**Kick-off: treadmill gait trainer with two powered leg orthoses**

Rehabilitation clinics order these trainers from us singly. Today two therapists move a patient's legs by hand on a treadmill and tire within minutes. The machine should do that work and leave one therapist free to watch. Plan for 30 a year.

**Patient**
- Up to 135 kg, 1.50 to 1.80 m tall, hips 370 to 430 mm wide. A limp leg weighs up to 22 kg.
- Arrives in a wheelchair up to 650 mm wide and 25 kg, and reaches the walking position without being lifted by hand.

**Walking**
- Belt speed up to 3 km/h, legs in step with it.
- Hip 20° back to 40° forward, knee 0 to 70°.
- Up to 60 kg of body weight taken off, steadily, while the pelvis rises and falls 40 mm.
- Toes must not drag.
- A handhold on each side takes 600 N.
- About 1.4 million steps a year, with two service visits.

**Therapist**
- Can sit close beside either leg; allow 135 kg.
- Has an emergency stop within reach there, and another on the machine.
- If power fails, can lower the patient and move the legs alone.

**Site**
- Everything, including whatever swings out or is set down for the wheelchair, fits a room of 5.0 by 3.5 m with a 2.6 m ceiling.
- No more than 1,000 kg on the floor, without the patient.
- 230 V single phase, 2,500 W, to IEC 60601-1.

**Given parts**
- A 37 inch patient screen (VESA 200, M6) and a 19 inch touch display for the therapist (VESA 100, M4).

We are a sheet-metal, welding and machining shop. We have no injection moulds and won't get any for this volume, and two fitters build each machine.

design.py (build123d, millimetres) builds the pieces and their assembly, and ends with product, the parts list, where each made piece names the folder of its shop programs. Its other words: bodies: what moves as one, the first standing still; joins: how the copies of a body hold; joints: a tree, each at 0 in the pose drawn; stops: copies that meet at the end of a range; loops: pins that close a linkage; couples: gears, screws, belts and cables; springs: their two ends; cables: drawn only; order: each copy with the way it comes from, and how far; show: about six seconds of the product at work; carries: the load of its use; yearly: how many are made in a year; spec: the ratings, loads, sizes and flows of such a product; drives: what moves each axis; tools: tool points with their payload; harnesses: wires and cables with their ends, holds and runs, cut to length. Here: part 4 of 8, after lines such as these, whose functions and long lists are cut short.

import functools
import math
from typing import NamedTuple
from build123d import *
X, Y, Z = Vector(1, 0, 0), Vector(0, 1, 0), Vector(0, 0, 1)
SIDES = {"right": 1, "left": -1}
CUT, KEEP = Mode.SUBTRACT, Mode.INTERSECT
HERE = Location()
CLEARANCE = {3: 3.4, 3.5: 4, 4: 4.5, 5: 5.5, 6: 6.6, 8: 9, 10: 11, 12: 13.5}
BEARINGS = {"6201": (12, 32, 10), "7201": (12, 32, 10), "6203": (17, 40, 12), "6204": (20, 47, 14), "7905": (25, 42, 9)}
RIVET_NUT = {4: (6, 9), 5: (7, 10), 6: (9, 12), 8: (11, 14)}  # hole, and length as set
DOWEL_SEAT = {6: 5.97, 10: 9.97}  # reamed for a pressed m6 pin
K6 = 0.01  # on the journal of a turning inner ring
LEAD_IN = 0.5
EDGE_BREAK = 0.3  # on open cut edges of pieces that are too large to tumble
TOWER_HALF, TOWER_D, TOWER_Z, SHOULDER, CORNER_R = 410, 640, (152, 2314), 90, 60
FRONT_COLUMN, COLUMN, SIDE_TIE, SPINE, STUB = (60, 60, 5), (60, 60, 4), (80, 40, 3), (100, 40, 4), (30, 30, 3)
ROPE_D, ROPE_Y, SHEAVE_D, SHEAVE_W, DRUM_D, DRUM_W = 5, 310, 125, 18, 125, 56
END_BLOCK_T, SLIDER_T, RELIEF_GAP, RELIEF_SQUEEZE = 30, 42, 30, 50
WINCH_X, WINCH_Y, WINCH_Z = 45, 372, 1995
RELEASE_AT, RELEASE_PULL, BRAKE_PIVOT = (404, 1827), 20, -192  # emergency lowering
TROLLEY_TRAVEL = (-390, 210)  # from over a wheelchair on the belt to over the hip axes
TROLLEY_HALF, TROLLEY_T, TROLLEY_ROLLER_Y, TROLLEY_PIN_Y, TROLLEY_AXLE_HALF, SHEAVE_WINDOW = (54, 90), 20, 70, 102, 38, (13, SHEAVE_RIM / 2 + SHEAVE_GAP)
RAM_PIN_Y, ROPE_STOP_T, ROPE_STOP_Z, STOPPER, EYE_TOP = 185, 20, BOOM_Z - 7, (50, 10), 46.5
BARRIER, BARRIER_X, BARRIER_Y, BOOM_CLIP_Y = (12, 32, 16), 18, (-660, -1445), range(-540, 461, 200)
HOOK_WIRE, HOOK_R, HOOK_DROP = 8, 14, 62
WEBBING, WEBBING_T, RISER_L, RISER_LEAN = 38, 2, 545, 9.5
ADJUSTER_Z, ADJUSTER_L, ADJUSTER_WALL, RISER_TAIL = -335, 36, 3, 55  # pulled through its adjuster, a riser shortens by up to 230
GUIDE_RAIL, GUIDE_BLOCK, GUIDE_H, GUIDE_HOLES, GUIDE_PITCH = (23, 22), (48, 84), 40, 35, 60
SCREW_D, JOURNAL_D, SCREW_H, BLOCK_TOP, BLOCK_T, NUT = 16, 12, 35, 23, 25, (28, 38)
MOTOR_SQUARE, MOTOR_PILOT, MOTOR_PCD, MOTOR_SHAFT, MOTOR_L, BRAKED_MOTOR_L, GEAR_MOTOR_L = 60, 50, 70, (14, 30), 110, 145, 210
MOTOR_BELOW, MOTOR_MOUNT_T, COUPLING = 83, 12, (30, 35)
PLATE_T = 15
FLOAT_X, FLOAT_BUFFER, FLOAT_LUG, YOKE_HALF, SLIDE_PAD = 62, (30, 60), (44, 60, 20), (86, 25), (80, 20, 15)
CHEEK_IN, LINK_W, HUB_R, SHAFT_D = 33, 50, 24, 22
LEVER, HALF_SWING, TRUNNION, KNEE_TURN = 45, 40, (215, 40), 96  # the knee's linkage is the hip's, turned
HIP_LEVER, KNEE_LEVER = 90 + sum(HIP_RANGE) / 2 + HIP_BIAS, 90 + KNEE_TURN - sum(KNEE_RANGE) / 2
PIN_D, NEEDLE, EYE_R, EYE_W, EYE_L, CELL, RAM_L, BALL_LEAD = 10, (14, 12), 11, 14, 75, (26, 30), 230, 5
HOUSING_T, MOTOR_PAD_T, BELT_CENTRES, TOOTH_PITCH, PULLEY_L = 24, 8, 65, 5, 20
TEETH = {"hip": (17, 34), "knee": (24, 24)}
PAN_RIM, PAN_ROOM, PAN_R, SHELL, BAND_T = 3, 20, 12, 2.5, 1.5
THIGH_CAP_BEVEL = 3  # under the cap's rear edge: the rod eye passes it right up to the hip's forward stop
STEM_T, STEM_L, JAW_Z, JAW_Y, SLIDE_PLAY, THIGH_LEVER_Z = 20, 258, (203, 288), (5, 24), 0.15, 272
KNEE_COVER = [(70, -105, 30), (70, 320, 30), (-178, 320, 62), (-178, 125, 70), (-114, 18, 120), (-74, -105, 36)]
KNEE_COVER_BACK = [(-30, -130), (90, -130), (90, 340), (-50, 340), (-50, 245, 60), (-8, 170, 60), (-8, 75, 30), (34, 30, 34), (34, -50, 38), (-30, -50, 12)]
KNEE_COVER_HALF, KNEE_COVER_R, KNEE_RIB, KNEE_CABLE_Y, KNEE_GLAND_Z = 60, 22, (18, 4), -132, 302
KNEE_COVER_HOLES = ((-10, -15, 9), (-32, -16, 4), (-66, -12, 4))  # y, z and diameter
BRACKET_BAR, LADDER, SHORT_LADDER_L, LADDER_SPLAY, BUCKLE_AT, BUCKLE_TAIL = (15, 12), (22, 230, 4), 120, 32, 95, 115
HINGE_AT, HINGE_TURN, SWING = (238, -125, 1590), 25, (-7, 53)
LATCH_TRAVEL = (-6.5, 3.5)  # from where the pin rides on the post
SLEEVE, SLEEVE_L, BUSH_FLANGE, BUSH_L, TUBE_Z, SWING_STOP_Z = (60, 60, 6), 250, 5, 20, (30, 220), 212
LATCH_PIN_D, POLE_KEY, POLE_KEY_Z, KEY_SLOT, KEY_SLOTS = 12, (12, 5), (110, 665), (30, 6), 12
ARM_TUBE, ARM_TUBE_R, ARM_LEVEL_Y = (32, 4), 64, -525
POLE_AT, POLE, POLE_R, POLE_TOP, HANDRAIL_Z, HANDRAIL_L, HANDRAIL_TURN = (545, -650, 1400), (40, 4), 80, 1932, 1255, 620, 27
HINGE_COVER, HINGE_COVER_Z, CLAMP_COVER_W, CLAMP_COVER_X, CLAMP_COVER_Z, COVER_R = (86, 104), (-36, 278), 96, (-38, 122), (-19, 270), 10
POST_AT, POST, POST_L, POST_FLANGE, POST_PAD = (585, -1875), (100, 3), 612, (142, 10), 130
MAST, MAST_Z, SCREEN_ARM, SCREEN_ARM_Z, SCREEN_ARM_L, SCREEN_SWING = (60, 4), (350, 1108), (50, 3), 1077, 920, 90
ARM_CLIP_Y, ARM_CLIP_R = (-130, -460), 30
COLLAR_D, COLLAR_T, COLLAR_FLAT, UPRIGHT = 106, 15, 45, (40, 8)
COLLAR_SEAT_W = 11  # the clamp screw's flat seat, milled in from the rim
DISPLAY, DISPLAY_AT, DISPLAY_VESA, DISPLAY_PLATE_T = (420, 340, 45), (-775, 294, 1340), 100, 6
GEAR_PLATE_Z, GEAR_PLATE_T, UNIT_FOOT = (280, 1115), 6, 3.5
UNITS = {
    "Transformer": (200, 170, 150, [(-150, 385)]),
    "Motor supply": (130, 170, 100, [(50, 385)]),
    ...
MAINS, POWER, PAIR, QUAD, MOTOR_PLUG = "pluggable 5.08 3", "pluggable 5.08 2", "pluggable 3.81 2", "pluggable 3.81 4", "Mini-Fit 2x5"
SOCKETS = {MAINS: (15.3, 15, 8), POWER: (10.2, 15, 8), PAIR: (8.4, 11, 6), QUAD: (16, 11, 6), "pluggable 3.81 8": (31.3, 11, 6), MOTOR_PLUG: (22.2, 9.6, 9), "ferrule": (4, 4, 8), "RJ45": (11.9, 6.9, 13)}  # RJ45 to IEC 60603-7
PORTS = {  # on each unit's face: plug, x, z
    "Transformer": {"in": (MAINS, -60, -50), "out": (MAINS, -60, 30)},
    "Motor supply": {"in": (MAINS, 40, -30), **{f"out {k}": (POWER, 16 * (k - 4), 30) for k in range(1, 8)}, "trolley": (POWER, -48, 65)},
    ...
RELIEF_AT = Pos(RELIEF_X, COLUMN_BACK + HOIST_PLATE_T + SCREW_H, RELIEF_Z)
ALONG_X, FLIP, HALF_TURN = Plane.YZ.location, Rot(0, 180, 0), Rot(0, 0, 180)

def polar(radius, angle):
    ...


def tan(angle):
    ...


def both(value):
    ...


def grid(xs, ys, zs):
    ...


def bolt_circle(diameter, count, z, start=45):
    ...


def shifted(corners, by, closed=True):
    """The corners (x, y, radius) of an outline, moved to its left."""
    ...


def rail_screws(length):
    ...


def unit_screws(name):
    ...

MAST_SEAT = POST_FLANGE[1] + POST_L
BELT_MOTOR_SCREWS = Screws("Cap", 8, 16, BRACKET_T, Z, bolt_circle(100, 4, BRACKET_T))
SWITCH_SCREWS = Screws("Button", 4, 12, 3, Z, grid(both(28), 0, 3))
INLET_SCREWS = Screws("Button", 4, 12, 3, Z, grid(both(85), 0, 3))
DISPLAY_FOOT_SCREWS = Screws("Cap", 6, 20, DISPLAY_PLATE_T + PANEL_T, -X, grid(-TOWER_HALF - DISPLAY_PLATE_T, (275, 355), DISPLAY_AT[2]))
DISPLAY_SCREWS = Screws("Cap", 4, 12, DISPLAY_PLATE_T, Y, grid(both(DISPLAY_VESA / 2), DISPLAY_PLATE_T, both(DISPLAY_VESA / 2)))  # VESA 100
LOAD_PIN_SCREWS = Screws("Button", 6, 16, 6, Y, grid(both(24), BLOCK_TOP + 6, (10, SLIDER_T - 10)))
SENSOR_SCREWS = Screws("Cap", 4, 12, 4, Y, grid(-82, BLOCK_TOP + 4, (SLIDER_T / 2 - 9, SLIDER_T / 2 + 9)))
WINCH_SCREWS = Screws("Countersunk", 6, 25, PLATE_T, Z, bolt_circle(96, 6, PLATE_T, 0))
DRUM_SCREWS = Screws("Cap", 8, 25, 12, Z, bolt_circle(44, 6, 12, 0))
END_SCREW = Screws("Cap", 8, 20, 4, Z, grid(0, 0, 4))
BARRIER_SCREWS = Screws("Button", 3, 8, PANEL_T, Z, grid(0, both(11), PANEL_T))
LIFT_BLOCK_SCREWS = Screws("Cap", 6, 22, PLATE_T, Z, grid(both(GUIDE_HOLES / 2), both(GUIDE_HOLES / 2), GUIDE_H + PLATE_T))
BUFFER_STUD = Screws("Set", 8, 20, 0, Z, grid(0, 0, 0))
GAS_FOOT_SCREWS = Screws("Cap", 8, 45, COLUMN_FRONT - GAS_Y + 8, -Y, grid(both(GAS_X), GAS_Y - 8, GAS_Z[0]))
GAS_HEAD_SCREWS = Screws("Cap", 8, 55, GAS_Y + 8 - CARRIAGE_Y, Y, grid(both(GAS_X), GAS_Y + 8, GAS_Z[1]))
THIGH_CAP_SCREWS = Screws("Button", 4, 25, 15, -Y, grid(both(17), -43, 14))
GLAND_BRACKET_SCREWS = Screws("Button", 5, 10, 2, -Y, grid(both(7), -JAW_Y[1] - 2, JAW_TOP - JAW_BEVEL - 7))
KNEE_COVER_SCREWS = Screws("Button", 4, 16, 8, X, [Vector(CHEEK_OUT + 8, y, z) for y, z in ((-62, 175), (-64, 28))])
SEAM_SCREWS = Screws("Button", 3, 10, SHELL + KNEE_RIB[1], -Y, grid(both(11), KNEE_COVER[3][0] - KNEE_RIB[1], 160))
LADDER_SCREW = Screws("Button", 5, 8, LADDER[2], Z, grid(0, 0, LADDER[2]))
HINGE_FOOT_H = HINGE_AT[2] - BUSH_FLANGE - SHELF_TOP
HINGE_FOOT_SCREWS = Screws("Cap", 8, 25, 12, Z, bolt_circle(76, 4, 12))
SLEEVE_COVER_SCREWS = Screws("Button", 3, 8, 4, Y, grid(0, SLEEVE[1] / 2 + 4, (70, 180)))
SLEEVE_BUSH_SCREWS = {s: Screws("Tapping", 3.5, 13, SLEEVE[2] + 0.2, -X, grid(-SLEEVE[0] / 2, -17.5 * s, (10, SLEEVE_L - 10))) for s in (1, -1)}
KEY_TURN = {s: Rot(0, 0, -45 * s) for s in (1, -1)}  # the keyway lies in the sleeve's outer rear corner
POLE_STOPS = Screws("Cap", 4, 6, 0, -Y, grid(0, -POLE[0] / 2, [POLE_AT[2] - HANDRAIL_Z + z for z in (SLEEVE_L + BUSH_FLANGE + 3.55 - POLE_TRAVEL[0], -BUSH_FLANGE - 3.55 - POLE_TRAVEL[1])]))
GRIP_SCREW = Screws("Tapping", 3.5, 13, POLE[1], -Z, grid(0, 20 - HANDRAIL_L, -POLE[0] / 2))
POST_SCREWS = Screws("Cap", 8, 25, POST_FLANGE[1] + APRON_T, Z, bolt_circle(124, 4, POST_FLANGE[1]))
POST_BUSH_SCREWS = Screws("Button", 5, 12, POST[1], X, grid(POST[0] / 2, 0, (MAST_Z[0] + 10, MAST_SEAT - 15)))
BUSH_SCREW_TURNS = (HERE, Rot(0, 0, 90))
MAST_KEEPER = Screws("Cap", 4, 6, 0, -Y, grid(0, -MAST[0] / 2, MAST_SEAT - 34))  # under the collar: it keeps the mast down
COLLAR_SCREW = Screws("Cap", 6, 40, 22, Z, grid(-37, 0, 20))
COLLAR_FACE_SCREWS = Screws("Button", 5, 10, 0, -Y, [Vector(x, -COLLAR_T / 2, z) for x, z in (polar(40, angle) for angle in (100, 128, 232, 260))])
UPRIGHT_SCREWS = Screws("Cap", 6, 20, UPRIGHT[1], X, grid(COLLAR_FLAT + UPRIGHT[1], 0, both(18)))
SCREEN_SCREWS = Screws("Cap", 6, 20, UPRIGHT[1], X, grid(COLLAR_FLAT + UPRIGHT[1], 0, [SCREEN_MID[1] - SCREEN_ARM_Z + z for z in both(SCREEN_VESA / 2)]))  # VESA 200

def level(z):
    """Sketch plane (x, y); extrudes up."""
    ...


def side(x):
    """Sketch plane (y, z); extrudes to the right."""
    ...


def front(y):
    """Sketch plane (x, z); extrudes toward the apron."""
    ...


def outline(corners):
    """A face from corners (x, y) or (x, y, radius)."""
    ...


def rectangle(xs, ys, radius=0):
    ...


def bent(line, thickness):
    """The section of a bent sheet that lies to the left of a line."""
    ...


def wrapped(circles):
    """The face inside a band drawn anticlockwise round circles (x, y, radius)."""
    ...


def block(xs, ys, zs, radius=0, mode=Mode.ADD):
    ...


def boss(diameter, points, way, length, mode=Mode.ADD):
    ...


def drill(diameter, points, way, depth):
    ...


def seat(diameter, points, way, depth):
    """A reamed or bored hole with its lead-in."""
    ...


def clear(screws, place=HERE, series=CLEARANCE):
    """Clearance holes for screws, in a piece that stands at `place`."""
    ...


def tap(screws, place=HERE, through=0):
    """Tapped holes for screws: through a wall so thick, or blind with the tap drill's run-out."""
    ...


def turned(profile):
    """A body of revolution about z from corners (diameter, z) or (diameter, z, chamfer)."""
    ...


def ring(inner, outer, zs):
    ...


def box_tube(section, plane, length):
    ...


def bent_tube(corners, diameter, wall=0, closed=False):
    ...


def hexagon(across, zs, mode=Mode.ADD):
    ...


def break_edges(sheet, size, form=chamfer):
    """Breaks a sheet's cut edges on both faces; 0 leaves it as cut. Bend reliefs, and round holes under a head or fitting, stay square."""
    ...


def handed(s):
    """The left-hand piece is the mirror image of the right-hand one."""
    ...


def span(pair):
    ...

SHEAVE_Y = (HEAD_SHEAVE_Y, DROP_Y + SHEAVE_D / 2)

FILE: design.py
def make_thigh_cap():
    face = THIGH_CAP_SCREWS.seats[0].Y
    nose, rear, roof = face + THIGH_CAP_SCREWS.grip, -14, 56
    with BuildPart() as cap:
        with BuildSketch(side(0)):
            add(outline([(rear, -12), (rear, 61), (face, 55, 22), (face, -12, 6)]))
        extrude(amount=CHEEK_IN - 1.5, both=True)
        with BuildSketch(side(0)):
            add(outline([(rear, -20), (rear, roof + THIGH_CAP_BEVEL), (rear - THIGH_CAP_BEVEL, roof), (nose, roof, 11), (nose, -20)]))
        extrude(amount=LINK_W / 2 + 0.3, both=True, mode=CUT)
        with BuildSketch(side(0)):
            with Locations(polar(LEVER, HIP_LEVER)):
                Circle(PIN_D / 2 + 1.5)
        extrude(amount=CHEEK_IN, both=True, mode=CUT)
        clear(THIGH_CAP_SCREWS)
    return cap.part


@functools.cache
def knee_form(inset):
    with BuildPart() as form:
        with BuildSketch(side(0.2 - inset)):
            add(outline(shifted(KNEE_COVER, inset)))
        extrude(amount=KNEE_COVER_HALF - 0.2)
        fillet(form.edges().group_by(Axis.X)[-1], KNEE_COVER_R - inset)
    return form.part


def make_knee_cover(s):
    with BuildPart() as cover:
        with BuildSketch(side(0.2)):  # the raised rib down the front
            add(outline(shifted(KNEE_COVER, -KNEE_RIB[1])))
        extrude(amount=KNEE_RIB[0])
        fillet(cover.edges().group_by(Axis.X)[-1], 3)
        add(knee_form(0))
        add(knee_form(SHELL), mode=CUT)
        with BuildSketch(side(0)):
            add(outline(KNEE_COVER_BACK))
        extrude(amount=KNEE_COVER_HALF + 1, mode=CUT)
        boss(14, [p + X * 2 for p in KNEE_COVER_SCREWS.seats], -X, KNEE_COVER_SCREWS.grip + 2)
        drill(8.5, KNEE_COVER_SCREWS.seats, X, 10)
        clear(KNEE_COVER_SCREWS)
        clear(SEAM_SCREWS)
        for y, z, d in KNEE_COVER_HOLES:
            drill(d, [(KNEE_COVER_HALF, y, z)], -X, SHELL)
        drill(30, [(0, KNEE_CABLE_Y, KNEE_COVER[1][1] - 30)], Z, 40)
        with BuildSketch(side(KNEE_COVER_HALF)):  # motor vents
            with Locations((-112, 160), (-112, 180)):
                SlotOverall(56, 4, rotation=25)
        extrude(amount=-SHELL, mode=CUT)
        handed(s)
    return cover.part


def make_seam_tie():
    with BuildPart() as tie:
        with BuildSketch(front(3)):
            RectangleRounded(36, 14, 2)
        extrude(amount=3)
        drill(SEAM_SCREWS.d, [(p.X, 0, 0) for p in SEAM_SCREWS.seats], Y, 3)
    return tie.part


def make_gland_bracket():
    with BuildPart() as bracket:
        with BuildSketch(side(-16)):
            add(bent([(-JAW_Y[1], GLAND_BRACKET_SCREWS.seats[0].Z - 10), (-JAW_Y[1], KNEE_GLAND_Z, 4), (KNEE_CABLE_Y - 15, KNEE_GLAND_Z)], 2))
        extrude(amount=32)
        clear(GLAND_BRACKET_SCREWS)
        drill(20.4, [(0, KNEE_CABLE_Y, KNEE_GLAND_Z)], -Z, 2)
    return bracket.part


# ---- Handrails

HINGE_SPIGOT = 38


def make_hinge_foot():
    with BuildPart() as foot:
        turned([(HINGE_SPIGOT, 0), (94, 0, 0.5), (94, HINGE_FOOT_SCREWS.grip, 1), (56, HINGE_FOOT_SCREWS.grip), (56, HINGE_FOOT_H, 1), (HINGE_SPIGOT, HINGE_FOOT_H, LEAD_IN)])
        clear(HINGE_FOOT_SCREWS)
    return foot.part


HINGE_POST_TOP = SLEEVE_L + BUSH_FLANGE + 0.3


def stop_hole(diameter, swing):
    """The hole across a round bar whose rims meet a cross pin at both ends of a swing."""
    return diameter * math.sin(math.radians(swing / 2) + math.asin(PIN_D / diameter))


def make_hinge_post():
    low, pressed = -BUSH_FLANGE - HINGE_FOOT_H, HINGE_SPIGOT + 0.06
    with BuildPart() as post:
        turned([(0, low), (pressed, low, 1), (pressed, -BUSH_FLANGE), (POLE[0], -BUSH_FLANGE), (POLE[0], HINGE_POST_TOP, 1), (0, HINGE_POST_TOP)])
        tap(END_SCREW.at(Pos(0, 0, HINGE_POST_TOP)))
        drill(round(stop_hole(POLE[0], span(SWING)), 1), [(0, -POLE[0] / 2, SWING_STOP_Z)], Y, POLE[0])
        for angle in both(span(SWING) / 2):
            way = Vector(*polar(1, 90 + angle))
            drill(LATCH_PIN_D + 0.2, [Z * SLEEVE_L / 2 + way * POLE[0] / 2], -way, 7)
    return post.part


def make_sleeve(hinge):
    half = SLEEVE[0] / 2
    with BuildPart() as sleeve:
        box_tube(SLEEVE, level(0), SLEEVE_L)
        for turn, screws in zip((HERE, HALF_TURN), SLEEVE_BUSH_SCREWS.values()):
            tap(SLEEVE_COVER_SCREWS.at(turn), through=SLEEVE[2])
            clear(screws)
        drill(20.5 if hinge else CLEARANCE[8], [(0, -half, SLEEVE_L / 2)], Y, SLEEVE[1])  # under the welded nut, on either side
        if hinge:
            drill(DOWEL_SEAT[PIN_D], [(0, -half, SWING_STOP_Z)], Y, SLEEVE[1])
        drill(5.5, grid(half, 0, TUBE_Z), -X, SLEEVE[2])  # vents for the arm tubes
    return sleeve.part


BUSH_KEYWAY = (POLE_KEY[0] + 0.2, POLE[0] / 2 + POLE_KEY[1] + 0.3)


def make_sleeve_bush():
    inside = SLEEVE[0] - 2 * SLEEVE[2] - 0.4
    with BuildPart() as bush:
        with BuildSketch():
            RectangleRounded(inside + 6, inside + 6, 6, rotation=45)
        extrude(amount=-BUSH_FLANGE)
        with BuildSketch():
            RectangleRounded(inside, inside, 3, rotation=45)
        extrude(amount=BUSH_L)
        seat(POLE[0] + 0.2, [(0, 0, -BUSH_FLANGE)], Z, BUSH_FLANGE + BUSH_L)
        block((0, BUSH_KEYWAY[1]), both(BUSH_KEYWAY[0] / 2), (-BUSH_FLANGE, BUSH_L), mode=CUT)
        for s in SIDES.values():
            tap(SLEEVE_BUSH_SCREWS[s], KEY_TURN[s])
    return bush.part


def make_pole_key(edge_break=EDGE_BREAK):  # keeps the handrail from turning; welded through its slots and dressed flush, so its flanks stay clean
    with BuildPart() as key:
        with BuildSketch(side(POLE[0] / 2)):
            add(rectangle(both(POLE_KEY[0] / 2), POLE_KEY_Z, 3))
            with Locations((0, sum(POLE_KEY_Z) / 2)), GridLocations(0, span(POLE_KEY_Z) // KEY_SLOTS, 1, KEY_SLOTS):
                SlotOverall(*KEY_SLOT, rotation=90, mode=CUT)
        extrude(amount=POLE_KEY[1])
        break_edges(key, edge_break)
    return key.part


def arm_tube_path(s):
    x, y, z = (a - b for a, b in zip(POLE_AT, HINGE_AT))
    start = polar(SLEEVE[0] / 2, -HINGE_TURN)
    return [(Vector(s * start[0], start[1], 0), 0), (Vector(s * x, -x * tan(HINGE_TURN), 0), ARM_TUBE_R), (Vector(s * x, ARM_LEVEL_Y - HINGE_AT[1], z), ARM_TUBE_R), (Vector(s * x, y + SLEEVE[0] / 2, z), 0)]


def make_arm_tube(s):
    with BuildPart() as tube:
        bent_tube(arm_tube_path(s), *ARM_TUBE)
    return tube.part


HANDRAIL = [(Z * (POLE_TOP - HANDRAIL_Z), 0), (Vector(), POLE_R), (-Y * HANDRAIL_L, 0)]


def make_handrail():
    with BuildPart() as rail:
        bent_tube(HANDRAIL, *POLE)
        tap(POLE_STOPS, through=POLE[1])
        drill(CLEARANCE[4], GRIP_SCREW.seats, Z, POLE[1] + 0.5)
    return rail.part


def make_hand_grip():
    with BuildPart() as grip:
        bent_tube([(Vector(), 0), (-Y * 55, 28), (Vector(0, -15, 112), 0)], POLE[0] + 4)
        fillet(grip.faces().filter_by(GeomType.PLANE).sort_by(Axis.Z)[-1].edges(), 12)
        boss(POLE[0] - 2 * POLE[1] - 0.3, [(0, 0, 0)], Y, 40)
        tap(GRIP_SCREW, Pos(0, -HANDRAIL_L, 0))
    return grip.part


def stadium(plane, width, zs, depth, inset):
    """A pill-shaped body with rounded rims."""
    with BuildPart() as form:
        with BuildSketch(plane.offset(inset)):
            with Locations((0, sum(zs) / 2)):
                SlotOverall(span(zs) - 2 * inset, width - 2 * inset, rotation=90)
        extrude(amount=depth - 2 * inset)
        fillet([e for face in form.faces().filter_by(plane) for e in face.edges()], COVER_R - inset)
    return form.part


def sleeve_cover_half(half_width, s):
    """Keeps the half on one side of the tubes, with its screw bosses."""
    split(bisect_by=front(0.2), keep=Keep.BOTTOM)
    boss(14, [p - Y * SLEEVE_COVER_SCREWS.grip for p in SLEEVE_COVER_SCREWS.seats], Y, half_width - SLEEVE[1] / 2 - 1)
    drill(6.5, SLEEVE_COVER_SCREWS.seats, Y, half_width)
    clear(SLEEVE_COVER_SCREWS)
    if s < 0:
        mirror(about=Plane.XZ, mode=Mode.REPLACE)


def make_hinge_cover(s, pierced):
    width, depth = HINGE_COVER
    with BuildPart() as cover:
        add(stadium(front(depth / 2), width, HINGE_COVER_Z, depth, 0))
        add(stadium(front(depth / 2), width, HINGE_COVER_Z, depth, SHELL), mode=CUT)
        drill(ARM_TUBE[0] + 3, grid(0, 0, TUBE_Z), X, width)
        boss(14, [(0, depth / 2 - 1, SWING_STOP_Z)], -Y, (depth - SLEEVE[1]) / 2 - 1.5)  # shuts in the stop pin
        if pierced:
            drill(28, [(0, 0, SLEEVE_L / 2)], Y, width)
        drill(59, [(0, 0, 0)], -Z, width)
        sleeve_cover_half(depth / 2, s)
    return cover.part


def make_clamp_cover(s, pierced):
    with BuildPart() as cover:
        add(stadium(side(CLAMP_COVER_X[0]), CLAMP_COVER_W, CLAMP_COVER_Z, span(CLAMP_COVER_X), 0))
        add(stadium(side(CLAMP_COVER_X[0]), CLAMP_COVER_W, CLAMP_COVER_Z, span(CLAMP_COVER_X), SHELL), mode=CUT)
        drill(ARM_TUBE[0] + 8, grid(CLAMP_COVER_X[1] - 5, 0, [z + 5 for z in TUBE_Z]), X, 10)
        drill(POLE[0] + 13, [(0, 0, CLAMP_COVER_Z[0] - 1)], Z, span(CLAMP_COVER_Z) + 2)
        if pierced:
            drill(10, [(0, 0, SLEEVE_L / 2)], Y, CLAMP_COVER_W)
        sleeve_cover_half(CLAMP_COVER_W / 2, s)
    return cover.part


def make_clamp_face():
    with BuildPart() as face:
        with BuildSketch(side(0)):
            SlotOverall(span(CLAMP_COVER_Z) - 2 * COVER_R, CLAMP_COVER_W - 2 * COVER_R, rotation=90)
        extrude(amount=-2)
    return face.part


# ---- Screen post and display arm

def make_post_flange():
    with BuildPart() as flange:
        with BuildSketch():
            Circle(POST_FLANGE[0] / 2)
            Circle(20, mode=CUT)
        extrude(amount=POST_FLANGE[1])
        clear(POST_SCREWS)
    return flange.part


def make_post():
    with BuildPart() as post:
        ring(POST[0] - 2 * POST[1], POST[0], (0, POST_L))
        for turn in BUSH_SCREW_TURNS:
            clear(POST_BUSH_SCREWS.at(turn), Pos(0, 0, POST_FLANGE[1]))
    return post.part


def make_post_skirt():
    room, bore = POST_FLANGE[0] + 2, POST[0] + 0.6
    with BuildPart() as skirt:
        turned([(room, 0), (156, 0, 0.5), (150, 22), (124, 46), (bore, 46, LEAD_IN), (bore, 20), (room, 20)])
    return skirt.part


POST_BORE, MAST_BORE, POST_LEVER_Z = POST[0] - 2 * POST[1] - 0.9, MAST[0] + 0.3, 9
MAST_PIN_Z, MAST_PIN_WAY = 6, Vector(*polar(1, -SCREEN_SWING / 2))
MAST_NOTCH = round(2 * math.hypot(stop_hole(MAST[0], SCREEN_SWING), 2 * MAST_PIN_Z)) / 2  # straddles the stop pin


def make_post_bush():
    with BuildPart() as bush:
        turned([(40, -10), (POST_BORE, -10, 1), (POST_BORE, 45, 0.5), (MAST_BORE, 45, LEAD_IN), (MAST_BORE, 0), (40, 0)])
        for turn in BUSH_SCREW_TURNS:
            tap(POST_BUSH_SCREWS.at(turn), Pos(0, 0, MAST_Z[0]))
        drill(PIN_D + 0.1, [Z * MAST_PIN_Z - MAST_PIN_WAY * POST[0] / 2], MAST_PIN_WAY, POST[0])
    return bush.part


def make_post_collar():
    with BuildPart() as collar:
        turned([(MAST_BORE, -30, LEAD_IN), (POST_BORE, -30, 1), (POST_BORE, 0), (POST[0], 0), (POST[0], 17), (72, 42), (MAST_BORE, 42, LEAD_IN)])
        for turn in BUSH_SCREW_TURNS:
            tap(POST_BUSH_SCREWS.at(turn), Pos(0, 0, MAST_SEAT))
        drill(8, [(0, 0, POST_LEVER_Z)], X + Y, POST[0])  # M8
    return collar.part


def make_mast():
    with BuildPart() as mast:
        ring(MAST[0] - 2 * MAST[1], MAST[0], (0, span(MAST_Z)))
        tap(MAST_KEEPER, Pos(0, 0, MAST_Z[0]), MAST[1])
        drill(MAST_NOTCH, [(-MAST[0], 0, 0)], X, 2 * MAST[0])
    return mast.part


def make_screen_arm():
    with BuildPart() as arm:
        with BuildSketch(front(0)):
            Circle(SCREEN_ARM[0] / 2)
            Circle(SCREEN_ARM[0] / 2 - SCREEN_ARM[1], mode=CUT)
        extrude(amount=SCREEN_ARM_L)
        Cylinder(MAST[0] / 2, 2 * SCREEN_ARM[0], mode=CUT)
    return arm.part


def make_tube_cap(tube, diameter, height, crown, button=0):
    plug = tube[0] - 2 * tube[1] - 0.4
    with BuildPart() as cap:
        turned([(0, -20), (plug, -20, 1), (plug, 0), (tube[0], 0), (tube[0], 3), (diameter, 3), (diameter, height), (0, height)])
        fillet(cap.edges().group_by(Axis.Z)[-1], crown)
        if button:
            boss(button, [(0, 0, 0)], Z, height + 3)
    return cap.part


def make_screen_collar():
    with BuildPart() as collar:
        with BuildSketch(front(COLLAR_T / 2)):
            Circle(COLLAR_D / 2)
            Circle(SCREEN_ARM[0] / 2, mode=CUT)
            add(rectangle((COLLAR_FLAT, COLLAR_D), both(COLLAR_D)), mode=CUT)
            add(rectangle((-COLLAR_D, 0), both(2.2)), mode=CUT)
        extrude(amount=COLLAR_T)
        head = COLLAR_SCREW.seats[0]
        with BuildSketch(level(head.Z)):
            SlotCenterPoint((-COLLAR_D / 2, 0), (head.X, 0), COLLAR_SEAT_W)
        extrude(amount=COLLAR_D / 2, mode=CUT)
        clear(COLLAR_SCREW._replace(grip=20))
        tap(COLLAR_SCREW)
        tap(UPRIGHT_SCREWS)
        tap(COLLAR_FACE_SCREWS, through=COLLAR_T)
    return collar.part


def make_screen_upright(edge_break=EDGE_BREAK):
    with BuildPart() as upright:
        with BuildSketch(side(COLLAR_FLAT)):
            add(rectangle(both(UPRIGHT[0] / 2), (-32, SCREEN_SCREWS.seats[1].Z + 20), 5))
        extrude(amount=UPRIGHT[1])
        clear(UPRIGHT_SCREWS)
        clear(SCREEN_SCREWS)
        break_edges(upright, edge_break)
    return upright.part


DISPLAY_ARM_AT = Pos(-TOWER_HALF - DISPLAY_PLATE_T, DISPLAY_AT[1] + DISPLAY_PLATE_T + STUB[0] / 2, DISPLAY_AT[2])


def make_display_foot():
    with BuildPart() as foot:
        with BuildSketch(side(0)):
            RectangleRounded(106, 90, 6)
        extrude(amount=DISPLAY_PLATE_T)
        clear(DISPLAY_FOOT_SCREWS, DISPLAY_ARM_AT)
    return foot.part


def make_display_arm():
    with BuildPart() as arm:
        box_tube(STUB, side(0), DISPLAY_AT[0] - 35 - DISPLAY_ARM_AT.position.X)
    return arm.part


def make_display_plate():
    with BuildPart() as plate:
        with BuildSketch(front(DISPLAY_PLATE_T)):
            RectangleRounded(DISPLAY_VESA + 20, DISPLAY_VESA + 20, 8)
        extrude(amount=DISPLAY_PLATE_T)
        clear(DISPLAY_SCREWS)
    return plate.part


# ---- Bought parts

CAP_HEAD = {4: 7, 5: 8.5, 6: 10, 8: 13, 12: 18}
BUTTON_HEAD = {3: 5.7, 4: 7.6, 5: 9.5, 6: 10.5}
HEX_HEAD = {8: (13, 5.3)}  # across flats and height
KEY = {3: 2, 3.5: 2, 4: 2.5, 5: 3, 6: 4, 8: 6, 12: 10}
STANDARD = {"Cap": "ISO4762 M", "Hex": "ISO4017 M", "Button": "ISO7380 M", "Countersunk": "ISO10642 M", "Set": "ISO4026 M", "Tapping": "TAPPING ", "Wood": "WOOD "}


def make_screw(head, d, length):
    crown = {
        "Cap": lambda: [(d, 0), (CAP_HEAD[d], 0), (CAP_HEAD[d], d, 0.08 * d), (0, d)],
        "Button": lambda: [(d, 0), (BUTTON_HEAD[d], 0), (BUTTON_HEAD[d], 0.08 * d), (0.8 * BUTTON_HEAD[d], 0.34 * d), (0.85 * d, 0.55 * d), (0, 0.55 * d)],
        "Tapping": lambda: [(d, 0), (1.88 * d, 0), (1.88 * d, 0.8 * d, 0.3 * d), (0, 0.8 * d)],
        "Countersunk": lambda: [(d, -0.62 * d), (2.24 * d, 0), (0, 0)],
        "Wood": lambda: [(d, -d / 2), (2 * d, 0), (0, 0)],
        "Set": lambda: [(d, 0), (0, 0)],
    }[head]()
    with BuildPart() as screw:
        turned([(0, -length), (d, -length, min(0.12 * d, 0.6))] + crown)
        hexagon(KEY[d], (crown[-1][1] - 0.4 * d, crown[-1][1]), CUT)
    return screw.part


def make_hex_screw(d, length):
    across, height = HEX_HEAD[d]
    with BuildPart() as screw:
        turned([(0, -length), (d, -length, 0.6), (d, 0), (0, 0)])
        hexagon(across, (0, height))
    return screw.part


def make_hex_nut(d, across, height):
    with BuildPart() as nut:
        hexagon(across, (0, height))
        Hole(d / 2)
    return nut.part


def make_rivet_nut(d):
    with BuildPart() as nut:
        ring(d, RIVET_NUT[d][0], (-RIVET_NUT[d][1], 0))
    return nut.part


def make_pin(d, length):
    with BuildPart() as pin:
        turned([(0, 0), (d, 0, d / 10), (d, length, d / 10), (0, length)])
    return pin.part


def make_ring(inner, outer, length):
    with BuildPart() as part:
        ring(inner, outer, (0, length))
    return part.part


def make_bearing(number, outer_ring):
    bore, outer, width = BEARINGS[number]
    race = bore + 0.32 * (outer - bore)
    return make_ring(race + 0.1, outer, width) if outer_ring else make_ring(bore, race, width)


def make_levelling_foot():
    with BuildPart() as foot:
        turned([(0, 0), (70, 0), (70, 6), (26, 16), (16, 16), (16, 80, 1), (0, 80)])
        hexagon(17, (16, 26))
    return foot.part


def make_belt(radii, centres, thickness, width):
    with BuildPart() as belt:
        with BuildSketch():
            add(wrapped([(0, 0, radii[0] + thickness), (*centres, radii[1] + thickness)]))
            add(wrapped([(0, 0, radii[0]), (*centres, radii[1])]), mode=CUT)
        extrude(amount=width / 2, both=True)
    return belt.part


def tip_radius(teeth):
    return teeth * TOOTH_PITCH / (2 * math.pi) - 0.57


def make_toothed_belt(joint):
    return make_belt([tip_radius(n) for n in TEETH[joint][::-1]], (0, -BELT_CENTRES), 1.7, 12)


def make_toothed_pulley(teeth, bore):
    tip, hub = 2 * tip_radius(teeth), bore + 6
    with BuildPart() as pulley:
        turned([(bore, 0), (hub, 0), (hub, 5), (tip + 5, 5), (tip + 5, 6), (tip, 6), (tip, PULLEY_L - 1), (tip + 5, PULLEY_L - 1), (tip + 5, PULLEY_L), (bore, PULLEY_L)])
        drill(3.1, bolt_circle(tip - 1.2, teeth, 6, 5), Z, PULLEY_L - 7)
    return pulley.part


MOTOR_LEAD = Vector(0, -38, -62)


def make_servo(length=MOTOR_L):
    half = MOTOR_SQUARE / 2
    with BuildPart() as case:
        block(both(half), both(half), (-12, 0), 3)
        block(both(half), both(half), (-length, -12), 12)
        boss(MOTOR_PILOT, [(0, 0, 0)], Z, 3)
        block(both(14), (MOTOR_LEAD.Y - 6.5, 0), (MOTOR_LEAD.Z - 22, MOTOR_LEAD.Z), 2)
        with Locations(MOTOR_LEAD):
            Box(*SOCKETS[MOTOR_PLUG], align=(Align.CENTER, Align.CENTER, Align.MAX), mode=CUT)
        drill(5, bolt_circle(MOTOR_PCD, 4, 0), -Z, 12)
        drill(MOTOR_SHAFT[0] + 0.1, [(0, 0, 3)], -Z, 33)
    return case.part


def make_servo_shaft():
    with BuildPart() as shaft:
        turned([(0, -29.9), (MOTOR_SHAFT[0], -29.9), (MOTOR_SHAFT[0], MOTOR_SHAFT[1], 0.5), (0, MOTOR_SHAFT[1])])
    return shaft.part


BELT_MOTOR_LEAD = Vector(0, 80, -230)


def make_belt_motor():
    with BuildPart() as case:
        turned([(0, -330), (96, -330, 6), (96, -290), (120, -290, 3), (120, -105, 3), (100, -105), (100, -16), (120, -16), (120, 0), (70, 0), (70, 4), (22.1, 4), (22.1, -40), (0, -40)])
        block(both(25), (0, BELT_MOTOR_LEAD.Y), (BELT_MOTOR_LEAD.Z - 30, BELT_MOTOR_LEAD.Z + 30), 4)
        tap(BELT_MOTOR_SCREWS, through=15)
    return case.part


def make_belt_motor_shaft():
    with BuildPart() as shaft:
        turned([(0, -39.9), (22, -39.9), (22, 81, 1), (0, 81)])
        block((0, 13.5), both(3), (24, 74))
    return shaft.part


WINCH_LEAD = Vector(0, -44, -130)


def make_winch_gear():
    with BuildPart() as case:
        turned([(0, -62), (110, -62, 4), (110, 0), (68.1, 0), (68.1, -20), (0, -20)])
        block(both(MOTOR_SQUARE / 2), both(MOTOR_SQUARE / 2), (-210, -62), 12)
        block(both(12), (WINCH_LEAD.Y, 0), (WINCH_LEAD.Z - 12, WINCH_LEAD.Z + 12), 3)
        tap(WINCH_SCREWS, through=14)
        drill(6.1, [(-MOTOR_SQUARE / 2, 0, BRAKE_PIVOT)], X, MOTOR_SQUARE)
    return case.part

BRAKE_EYE = Vector(RELEASE_AT[0] - WINCH_Y, RELEASE_AT[1] - WINCH_Z, BRAKE_PIVOT)
BRAKE_RATIO = math.degrees(-1 / BRAKE_EYE.Y)


def make_brake_lever():
    half = MOTOR_SQUARE / 2 + 0.1
    root = Vector(0, -half - 8, BRAKE_PIVOT)
    with BuildPart() as lever:
        with BuildSketch(level(BRAKE_PIVOT)):
            add(bent([(half, 8), (half, -half - 5, 6), (-half, -half - 5, 6), (-half, 8)], 4))
        extrude(amount=7, both=True)
        boss(6, [(-half - 1, 0, BRAKE_PIVOT)], X, 2 * half + 2)
        boss(8, [root], BRAKE_EYE - root, (BRAKE_EYE - root).length)
        boss(16, [BRAKE_EYE - Z * 5], Z, 10)
    return lever.part


RELEASE_BUSH_L = 16


def make_release_bush():
    with BuildPart() as bush:
        turned([(8.1, -RELEASE_BUSH_L), (20, -RELEASE_BUSH_L, 0.6), (20, 0), (25, 0), (25, 3), (8.1, 3)])
    return bush.part


RELEASE_TAIL = -RELEASE_BUSH_L - RELEASE_PULL - 4


def make_release_handle():
    with BuildPart() as handle:
        with BuildSketch(level(12)):
            SlotOverall(60, 22, rotation=90)
        extrude(amount=10)
        fillet(handle.edges().group_by(Axis.Z)[-1], 4)
        turned([(0, RELEASE_TAIL), (14, RELEASE_TAIL), (14, RELEASE_TAIL + 4), (8, RELEASE_TAIL + 4), (8, 3), (14, 3), (14, 12), (0, 12)])
    return handle.part


TROLLEY_RAM_L = RAM_PIN_Y - SHEAVE_Y[1] - TROLLEY_PIN_Y  # from pin to pin
RAM_BORE_START, RAM_PISTON_L = 75, 40


def make_trolley_drive():
    nose = TROLLEY_RAM_L - TROLLEY_TRAVEL[1] - 25
    with BuildPart() as case:
        block((-22, 66), (-65, -18), (-24, 34), 4)
        boss(40, [(0, -18, 0)], -Y, nose - 18)
        boss(44, [(43, -65, 10)], -Y, 90)
        with BuildSketch(side(-EYE_W / 2)):
            add(outline([(-20, -17), (17, -17, 16), (17, 17, 16), (-20, 17)]))
            Circle(10.1, mode=CUT)
        extrude(amount=EYE_W)
        drill(30.1, [(0, -RAM_BORE_START, 0)], -Y, span(TROLLEY_TRAVEL) + RAM_PISTON_L)
        drill(25.1, [(0, -RAM_BORE_START, 0)], -Y, nose)
    return case.part


def make_trolley_rod():
    tail = TROLLEY_RAM_L - TROLLEY_TRAVEL[1] - RAM_BORE_START
    with BuildPart() as rod:
        boss(25, [(0, 16, 0)], Y, tail - 16)
        boss(30, [(0, tail, 0)], -Y, RAM_PISTON_L)
        with BuildSketch(side(-EYE_W / 2)):
            add(outline([(17, -10), (17, 10), (-11, 10, 9), (-11, -10, 9)]))
            Circle(PIN_D / 2 + 0.05, mode=CUT)
        extrude(amount=EYE_W)
    return rod.part


BARRIER_LEAD = Vector(0, 4, 7)


def make_barrier(sensor):
    with BuildPart() as case:
        block(both(BARRIER[0] / 2), both(BARRIER[1] / 2), (-BARRIER[2], 0), 2)
        if sensor:
            boss(2 * BARRIER_LEAD.Y, [(0, 0, 0)], Z, BARRIER_LEAD.Z + 3)
        tap(BARRIER_SCREWS, through=8)
    return case.part


DRUM_Z = PLATE_T + 2


def make_winch_flange():
    with BuildPart() as flange:
        turned([(0, -19.9), (68, -19.9), (68, DRUM_Z), (20, DRUM_Z), (20, DRUM_Z + 6, 0.5), (0, DRUM_Z + 6)])
        tap(DRUM_SCREWS.at(Pos(0, 0, DRUM_Z)), through=16)
    return flange.part


def make_guide_rail(length):
    screws = rail_screws(length)
    with BuildPart() as rail:
        half = [(GUIDE_RAIL[0] / 2, 0), (GUIDE_RAIL[0] / 2, 6), (8.5, 9), (8.5, 12), (GUIDE_RAIL[0] / 2, 15), (GUIDE_RAIL[0] / 2, GUIDE_RAIL[1])]
        with BuildSketch(side(0)):
            add(outline(half + [(-y, z) for y, z in half[::-1]]))
        extrude(amount=length / 2, both=True)
        clear(screws)
        drill(11, screws.seats, Z, 10)
    return rail.part


def make_guide_block():
    half = [(GUIDE_RAIL[0] / 2, 0), (GUIDE_RAIL[0] / 2, 6), (8.5, 9), (8.5, 12), (GUIDE_RAIL[0] / 2, 15), (GUIDE_RAIL[0] / 2, GUIDE_RAIL[1])]
    with BuildPart() as runner:
        block(both(GUIDE_BLOCK[1] / 2), both(GUIDE_BLOCK[0] / 2), (5.5, GUIDE_H), 2)
        with BuildSketch(side(0)):
            add(outline(shifted(half + [(-y, z) for y, z in half[::-1]], -0.03)))
        extrude(amount=GUIDE_BLOCK[1], both=True, mode=CUT)
        tap(LIFT_BLOCK_SCREWS, through=9)
    return runner.part


def make_lead_screw(length, tail):
    journal = JOURNAL_D + K6
    with BuildPart() as screw:
        turned([(0, -tail), (journal, -tail, 0.5), (journal, 0), (SCREW_D, 0), (SCREW_D, length), (journal, length), (journal, length + 11, 0.5), (0, length + 11)])
    return screw.part


def make_screw_nut():
    return make_ring(SCREW_D + 0.1, NUT[0] - 0.02, NUT[1])  # g6


def make_ram_screw():
    with BuildPart() as screw:
        turned([(0, 14), (8, 14), (8, 0), (SCREW_D, 0, 0.5), (SCREW_D, RAM_L - EYE_L - CELL[1], 1), (0, RAM_L - EYE_L - CELL[1])])
    return screw.part


CELL_LEAD = Vector(16.5, 4, CELL[1] / 2)


def make_load_cell():
    with BuildPart() as cell:
        turned([(0, -10), (8, -10, 0.6), (8, 0), (CELL[0], 0, 2), (CELL[0], CELL[1], 2), (8, CELL[1]), (8, CELL[1] + 10, 0.6), (0, CELL[1] + 10)])
        block((0, 20), both(4), (CELL[1] / 2 - 4, CELL[1] / 2 + 4))
    return cell.part


def make_coupling():
    with BuildPart() as coupling:
        turned([(MOTOR_SHAFT[0], 0), (COUPLING[0], 0, 1), (COUPLING[0], 12), (26, 12), (26, 23), (COUPLING[0], 23), (COUPLING[0], COUPLING[1], 1), (JOURNAL_D, COUPLING[1]), (JOURNAL_D, 17), (MOTOR_SHAFT[0], 17)])
    return coupling.part


def make_handwheel():
    with BuildPart() as wheel:
        turned([(JOURNAL_D, 0), (26, 0), (26, 20), (63, 22, 2), (63, 40, 4), (0, 40), (0, 24), (JOURNAL_D, 24)])
        drill(16, bolt_circle(70, 7, 15), Z, 30)
    return wheel.part


GAS_TUBE_D, GAS_TUBE_L, GAS_ROD_L = 28, 465, 455  # the wide tube keeps the force nearly even, so the carriage follows the yoke right down


def make_gas_cylinder():
    with BuildPart() as cylinder:
        turned([(0, 0), (10, 0), (10, 16), (GAS_TUBE_D, 16, 2), (GAS_TUBE_D, GAS_TUBE_L, 2), (10.1, GAS_TUBE_L), (10.1, 30), (0, 30)])
        boss(18, [(0, -8, 0)], Y, GAS_FOOT_SCREWS.grip)
        drill(8.2, [(0, -8, 0)], Y, GAS_FOOT_SCREWS.grip)
    return cylinder.part


def make_gas_rod():
    with BuildPart() as rod:
        boss(10, [(0, 0, 0)], -Z, GAS_ROD_L)
        boss(18, [(0, 8, 0)], -Y, GAS_HEAD_SCREWS.grip)
        drill(8.2, [(0, 8, 0)], -Y, GAS_HEAD_SCREWS.grip)
    return rod.part


def make_float_buffer():
    d, height = FLOAT_BUFFER
    with BuildPart() as buffer:
        turned([(0, -BUFFER_STUD.length), (BUFFER_STUD.d, -BUFFER_STUD.length, 0.6), (BUFFER_STUD.d, 0), (d, 0), (d, height, 2), (0, height)])
    return buffer.part


LOAD_PIN_LEAD = Vector(0, ROPE_Y - RELIEF_AT.position.Y + 14, SLIDER_T / 2)


def make_load_pin():
    reach = ROPE_Y - RELIEF_AT.position.Y - BLOCK_TOP
    with BuildPart() as pin:
        block(both(32), (BLOCK_TOP, BLOCK_TOP + LOAD_PIN_SCREWS.grip), (4, SLIDER_T - 4))
        boss(25, [(0, BLOCK_TOP, SLIDER_T / 2)], Y, reach - 7)
        boss(20, [(0, BLOCK_TOP, SLIDER_T / 2)], Y, LOAD_PIN_LEAD.Y - BLOCK_TOP)
        clear(LOAD_PIN_SCREWS)
    return pin.part


SENSOR_AT, SENSOR_L = Vector(-98, BLOCK_TOP + 10, 4), 180


def make_spring_sensor(rod):
    with BuildPart() as sensor:
        block((SENSOR_AT.X - 9, SENSOR_SCREWS.seats[0].X + 6), (BLOCK_TOP, BLOCK_TOP + SENSOR_SCREWS.grip), (4, SLIDER_T - 4))
        block((SENSOR_AT.X - 9, SENSOR_AT.X + 9), (BLOCK_TOP + 1, BLOCK_TOP + 19), (4, SLIDER_T - 4 if rod else SENSOR_L), 2)
        clear(SENSOR_SCREWS)
        if rod:
            boss(5, [SENSOR_AT], -Z, SENSOR_L)
        else:
            drill(5.1, [SENSOR_AT + Z * 10], Z, SENSOR_L)
    return sensor.part


def make_roller_stud():
    with BuildPart() as stud:
        turned([(0, -23), (10, -23, 0.6), (10, 0), (16, 0), (16, 13.2), (0, 13.2)])
        hexagon(5, (8, 13.2), CUT)
    return stud.part


def make_eye_bolt():
    with BuildPart() as eye:
        turned([(0, -17), (10, -17, 0.6), (10, 0), (25, 0), (20, 8), (0, 8)])
        with Locations(Pos(0, 0, 24) * Rot(90, 0, 0)):
            Torus(17.5, 5)
    return eye.part


def make_snap_hook(gate):
    crown, *frame, opening = wrapped([(0, 0, HOOK_R), (-20, 8 - HOOK_DROP, 8), (20, 8 - HOOK_DROP, 8)]).outer_wire().edges()
    with BuildPart() as hook:
        if gate:
            boss(HOOK_WIRE, [opening @ 0], opening % 0, opening.length)
            boss(12, [opening @ 0.2], opening % 0, 0.6 * opening.length)
        else:
            sweep(Face(Wire.make_circle(HOOK_WIRE / 2, Plane(crown @ 0, z_dir=crown % 0))), Wire([crown, *frame]))
    return hook.part


def make_buckle():
    with BuildPart() as buckle:
        block(both(32), both(22), (0, 11), 6)
        fillet(buckle.edges().group_by(Axis.Z)[-1], 3)
        block(both(20), both(22), (2, 9), mode=CUT)
        drill(20, grid(0, both(27), 0), Z, 11)
        with Locations(*grid(both(25), 0, 11)):
            Box(5, WEBBING + 1, 22, mode=CUT)
    return buckle.part


def make_buckle_half(plug):
    with BuildPart() as half:
        block((-20, -4 if plug else 26), both(17), (0, 10), 4)
        block((-16, -12), both(13), (0, 10), mode=CUT)
        if plug:
            for y in (-11, 0, 11):
                block((-5, 22), (y - 2.5, y + 2.5), (2.2, 7.8), 1)
        else:
            block((-2, 26), both(14), (2, 8), mode=CUT)
            drill(14, grid(8, both(19), 0), Z, 10)
    return half.part


def make_adjuster(width, thickness):
    """A locking buckle; the webbing runs through it along y."""
    with BuildPart() as buckle:
        block(both(width / 2 + 5), both(ADJUSTER_L / 2), (0, 2 * ADJUSTER_WALL + thickness), 5)
        block(both(width / 2 + 0.5), both(ADJUSTER_L), (ADJUSTER_WALL, ADJUSTER_WALL + thickness), mode=CUT)
        with Locations(*grid(0, both(8), 2 * ADJUSTER_WALL + thickness)):
            Box(width, 9, 2 * ADJUSTER_WALL, mode=CUT)
    return buckle.part


def make_ladder_strap(length):
    teeth = [corner for y in range(14, length - 16, 12) for corner in ((y, LADDER[2]), (y, 1.5), (y + 6, 1.5), (y + 7, LADDER[2]))]
    with BuildPart() as strap:
        with BuildSketch(side(0)):
            add(outline([(-10, 0), (-10, LADDER[2]), *teeth, (length - 6, LADDER[2]), (length - 6, 0)]))
        extrude(amount=LADDER[0] / 2, both=True)
        clear(LADDER_SCREW)
    return strap.part


def make_ratchet():
    with BuildPart() as ratchet:
        block(both(17), both(28), (-4, 14), 5)
        block((0, BUCKLE_TAIL + LADDER[0] / 2), both(13), (-4, 0))
        block(both(LADDER[0] / 2), both(30), (0, LADDER[2]), mode=CUT)
        tap(LADDER_SCREW.at(Pos(BUCKLE_TAIL, 0)), through=4)
    return ratchet.part


LEVER_STUD = 32


def make_clamp_lever():
    with BuildPart() as lever:
        turned([(0, 0), (8, 0, 0.6), (8, LEVER_STUD), (14, LEVER_STUD), (18, LEVER_STUD + 8), (18, LEVER_STUD + 24, 3), (0, LEVER_STUD + 24)])
        with BuildSketch(side(0)):
            add(outline([(0, LEVER_STUD + 9), (0, LEVER_STUD + 22), (-66, LEVER_STUD + 41, 3), (-68, LEVER_STUD + 33, 3)]))
        extrude(amount=5.5, both=True)
    return lever.part


LATCH_THREAD = SLEEVE[2] + 18


def make_latch_body():
    with BuildPart() as body:
        turned([(0, 0), (20, 0, 0.6), (20, LATCH_THREAD), (0, LATCH_THREAD)])
        hexagon(22, (LATCH_THREAD, 32))
        Hole(LATCH_PIN_D / 2 + 0.05)
    return body.part


def make_latch_pin():
    with BuildPart() as pin:
        tip = POLE[0] / 2 - SLEEVE[1] / 2 + SLEEVE[2] + LATCH_TRAVEL[0]
        turned([(0, tip), (LATCH_PIN_D, tip, 0.6), (LATCH_PIN_D, 32), (20, 32), (20, 44), (33, 46), (33, 56, 3), (0, 56)])
    return pin.part


def make_pole_plug():
    with BuildPart() as plug:
        turned([(0, -6), (POLE[0] - 2 * POLE[1], -6, 1), (POLE[0] - 2 * POLE[1], 0), (POLE[0], 0), (POLE[0], 4, 1.5), (0, 4)])
    return plug.part


PENDANT_TOP, PENDANT_LEAD = 78, Vector(0, 52, -28)


def make_pendant(keys=True):
    with BuildPart() as pendant:
        with BuildSketch(side(0)):
            add(outline([(-70, 23, 6), (80, 23, 6), (80, 48, 10), (0, PENDANT_TOP, 20), (-70, PENDANT_TOP, 8)]))
        extrude(amount=36, both=True)
        fillet([e for face in pendant.faces().filter_by(Axis.X) for e in face.edges()], 5)
        boss(POLE[0] + 16, [(0, 35, 0), (0, -60, 0)], Y, 34)
        drill(POLE[0], [(0, -80, 0)], Y, 160)
        if keys:
            boss(18, grid(both(16), 42, 58), Vector(0, 3, 8), 9)
    return pendant.part


def make_stop_knob():
    with BuildPart() as knob:
        turned([(0, 0), (28, 0), (28, 14), (40, 16), (40, 26, 4), (0, 26)])
    return knob.part


def make_stop_button():
    with BuildPart() as button:
        turned([(0, -42), (20, -42), (20, -14), (22, -14), (22, 0), (30, 0), (30, 10), (24, 10), (24, 22), (40, 24), (40, 34, 4), (0, 34)])
    return button.part


def make_main_switch():
    with BuildPart() as switch:
        block(both(34), both(26), (0, 3), 5)
        turned([(0, -50), (42, -50), (42, 0), (40, 0), (38, 16, 2), (0, 16)])
        block(both(5), both(20), (3, 30), 3)
        clear(SWITCH_SCREWS)
    return switch.part


def make_mains_inlet():
    with BuildPart() as inlet:
        block(both(93), both(32), (0, 3), 4)
        block(both(75), both(25), (-60, 0), 2)
        block((15, 50), both(14), (-20, 3), 3, CUT)  # IEC 60320 C20
        block((-50, -20), both(12), (3, 9), 2)
        clear(INLET_SCREWS)
    return inlet.part


GLAND_Z, CLIP_H, LARGE_CLIP_H = (-10, 24), 4.5, 6.5


def make_cable_clip(height=CLIP_H):
    with BuildPart() as clip:
        block(both(9), both(7), (0, 1.5), 2)
        boss(2 * height - 1.6, [(0, -4, height)], Y, 8)
        drill(2 * height - 4.6, [(0, -4, height)], Y, 8)
    return clip.part


def make_arm_clip():
    with BuildPart() as clip:
        for mode, wall in ((Mode.ADD, 3), (CUT, 0)):
            boss(SCREEN_ARM[0] + wall, [(0, -4, 0)], Y, 8, mode)
            boss(6.6 + wall, [(0, -4, -ARM_CLIP_R)], Y, 8, mode)
    return clip.part


CONDUIT_SOCKET = (22.6, 6, 34)  # bore, floor and mouth


def make_conduit_fitting():
    bore, floor, mouth = CONDUIT_SOCKET
    with BuildPart() as fitting:
        turned([(15, GLAND_Z[0]), (20, GLAND_Z[0], 0.6), (20, 0), (28, 0), (28, mouth, 1), (bore, mouth, LEAD_IN), (bore, floor), (15, floor)])
    return fitting.part


def make_gland(bore):
    with BuildPart() as gland:
        turned([(0, GLAND_Z[0]), (20, GLAND_Z[0], 0.6), (20, 0), (23, 0), (23, GLAND_Z[1], 3), (0, GLAND_Z[1])])
        hexagon(24, (0, 5))
        Hole(bore / 2)
    return gland.part


def make_stud_post(d, length, tapped=False):
    """A standoff or a spring anchor on a threaded stud."""
    with BuildPart() as post:
        turned([(0, -8), (d, -8, 0.4), (d, 0), (6, 0), (6, length), (0, length)])
        hexagon(7, (0, length if tapped else 4))
        if tapped:
            drill(d, [(0, 0, length)], -Z, 10)
        else:
            with Locations((0, 0, length - 6)):
                Torus(3.5, 1.5, mode=CUT)
    return post.part


EARTH_TAB_L = 12


def make_earth_tab():
    with BuildPart() as tab:
        boss(8, [(0, 0, 0)], Z, 2)
        block(both(3.15), both(0.4), (2, EARTH_TAB_L))  # IEC 61210 tab 6.3 x 0.8
    return tab.part


EARTH_STUD = (16, 4, 20)  # collar's diameter and height, and length


def make_earth_stud():
    collar, face, length = EARTH_STUD
    with BuildPart() as stud:
        turned([(0, 0), (collar, 0), (collar, face), (6, face), (6, length, 0.6), (0, length)])
    return stud.part


SCREEN_SOCKET, DISPLAY_SOCKET = Vector(0, -160, 0), Vector(130, -80, 0)


def make_display_case(sizes, bezel, vesa, thread, socket, chin=0):
    (width, height, depth), glass = sizes, make_display_glass(sizes, bezel)
    with BuildPart() as case:
        block(both(width / 2), both(height / 2), (depth - 20, depth), 6)
        block(both(width / 2 - 40), both(height / 2 - 30), (0, depth - 20), 20)
        if chin:
            block(both(width / 2), (-height / 2 - chin, -height / 2 + 2), (4, depth - 4), 10)
        block(both(width / 2 - bezel), both(height / 2 - bezel), (depth - 2, depth), mode=CUT)
        add(glass, mode=CUT)
        drill(thread, grid(both(vesa / 2), both(vesa / 2), 0), Z, 15)
        with Locations(socket):
            Box(*SOCKETS["RJ45"], align=(Align.CENTER, Align.CENTER, Align.MIN), mode=CUT)
    return case.part


def make_display_glass(sizes, bezel):
    with BuildPart() as glass:
        block(both(sizes[0] / 2 - bezel + 4), both(sizes[1] / 2 - bezel + 4), (sizes[2] - 3.5, sizes[2] - 2))
    return glass.part


def make_unit(name):
    """A boxed unit on a flanged foot, with cooling slots in its sides and sockets in its face."""
    width, height, depth = UNITS[name][:3]
    with BuildPart() as unit:
        block(both(width / 2), both(height / 2 + 16), (0, UNIT_FOOT), 3)
        block(both(width / 2), both(height / 2), (UNIT_FOOT, depth), 3)
        for z in range(16, depth - 20, 12):
            with Locations(*grid(both(width / 2), 0, z)):
                Box(6, height - 24, 5, mode=CUT)
        for plug, x, y in PORTS[name].values():
            with Locations((-x, y, depth)):
                Box(*SOCKETS[plug], align=(Align.CENTER, Align.CENTER, Align.MAX), mode=CUT)
        clear(unit_screws(name))
    return unit.part


# ---- Assembly plan: where each copy stands, what moves with it, how it is joined, and when it goes in

PLACES, BODIES, JOINS, THREADED = {}, {"frame": []}, [], {}
JOINTS, STOPS, LOOPS, COUPLES, SPRINGS, DRIVES = [], [], [], [], [], []


class Bench:
    """The steps that build a sub-assembly, given in its own frame."""

    def __init__(self, name, frame=HERE, body="frame", steps=None):
        self.name, self.frame, self.body, self.steps = name, frame, body, [] if steps is None else steps

    def on(self, place=HERE, body=None):
        """The same steps, seen from another frame or body."""
        return Bench(self.name, self.frame * place, body or self.body, self.steps)

    def aside(self, name, place=HERE, body=None):
        return Bench(name, self.frame * place, body or self.body)

    def point(self, *at):
        return [round(v, 3) for v in (self.frame * Pos(Vector(*at))).position]

    def way(self, way):
        return [round(v, 6) for v in (self.frame * Pos(way)).position - self.frame.position]

    def copy(self, piece, place=HERE, body=None, **joins):
        PLACES.setdefault(piece, []).append(self.frame * place)
        name = f"{piece}-{len(PLACES[piece])}"
        BODIES.setdefault(body or self.body, []).append(name)
        for kind, others in joins.items():
            JOINS.extend([name, other, kind] for other in ([others] if isinstance(others, str) else others))
        return name

    def step(self, names, way=None, travel=60, **how):
        self.steps.append({"put": list(names), **({"from": self.way(way), "travel": travel} if way is not None else {}), **how})
        return names

    def put(self, piece, place=HERE, way=None, travel=60, body=None, **joins):
        return self.step([self.copy(piece, place, body, **joins)], way, travel)[0]

    def each(self, piece, places, way, travel=60, **joins):
        return self.step([self.copy(piece, place, **joins) for place in places], way, travel)

    def wind(self, piece, place=HERE, how="wound", **joins):
        return self.step([self.copy(piece, place, **joins)], in_place=how)[0]

    def screw(self, screws, travel=0):
        piece = f"{screws.head} screw {screws.d}x{screws.length}"
        THREADED[piece] = screws[:3]
        return self.each(piece, [Plane(seat, z_dir=screws.out).location for seat in screws.seats], screws.out, travel or screws.length + 2)

    def screw_singly(self, screws, travel=0):
        for seat in screws.seats:
            self.screw(screws._replace(seats=[seat]), travel)

    def take(self, other, way=None, travel=60, **how):
        self.steps.append({"group": other.name, "steps": other.steps})
        self.step(["@" + other.name], way, travel, **how)

    def bearing(self, number, place, way, inner, outer):
        """A ball bearing; inner and outer are (body, the copy that the ring is pressed to)."""
        rings = [self.copy(f"Bearing {number} {ring_name}", place, body, press=mate or []) for ring_name, (body, mate) in (("inner", inner), ("outer", outer))]
        return self.step(rings, way, 70)

    def joint(self, name, kind, moves, at, axis, limits=None, **more):
        JOINTS.append({"name": name, "type": kind, "on": self.body, "moves": moves, "at": self.point(at), "axis": self.way(axis), **({"range": limits} if limits else {}), **more})
        return JOINTS[-1]
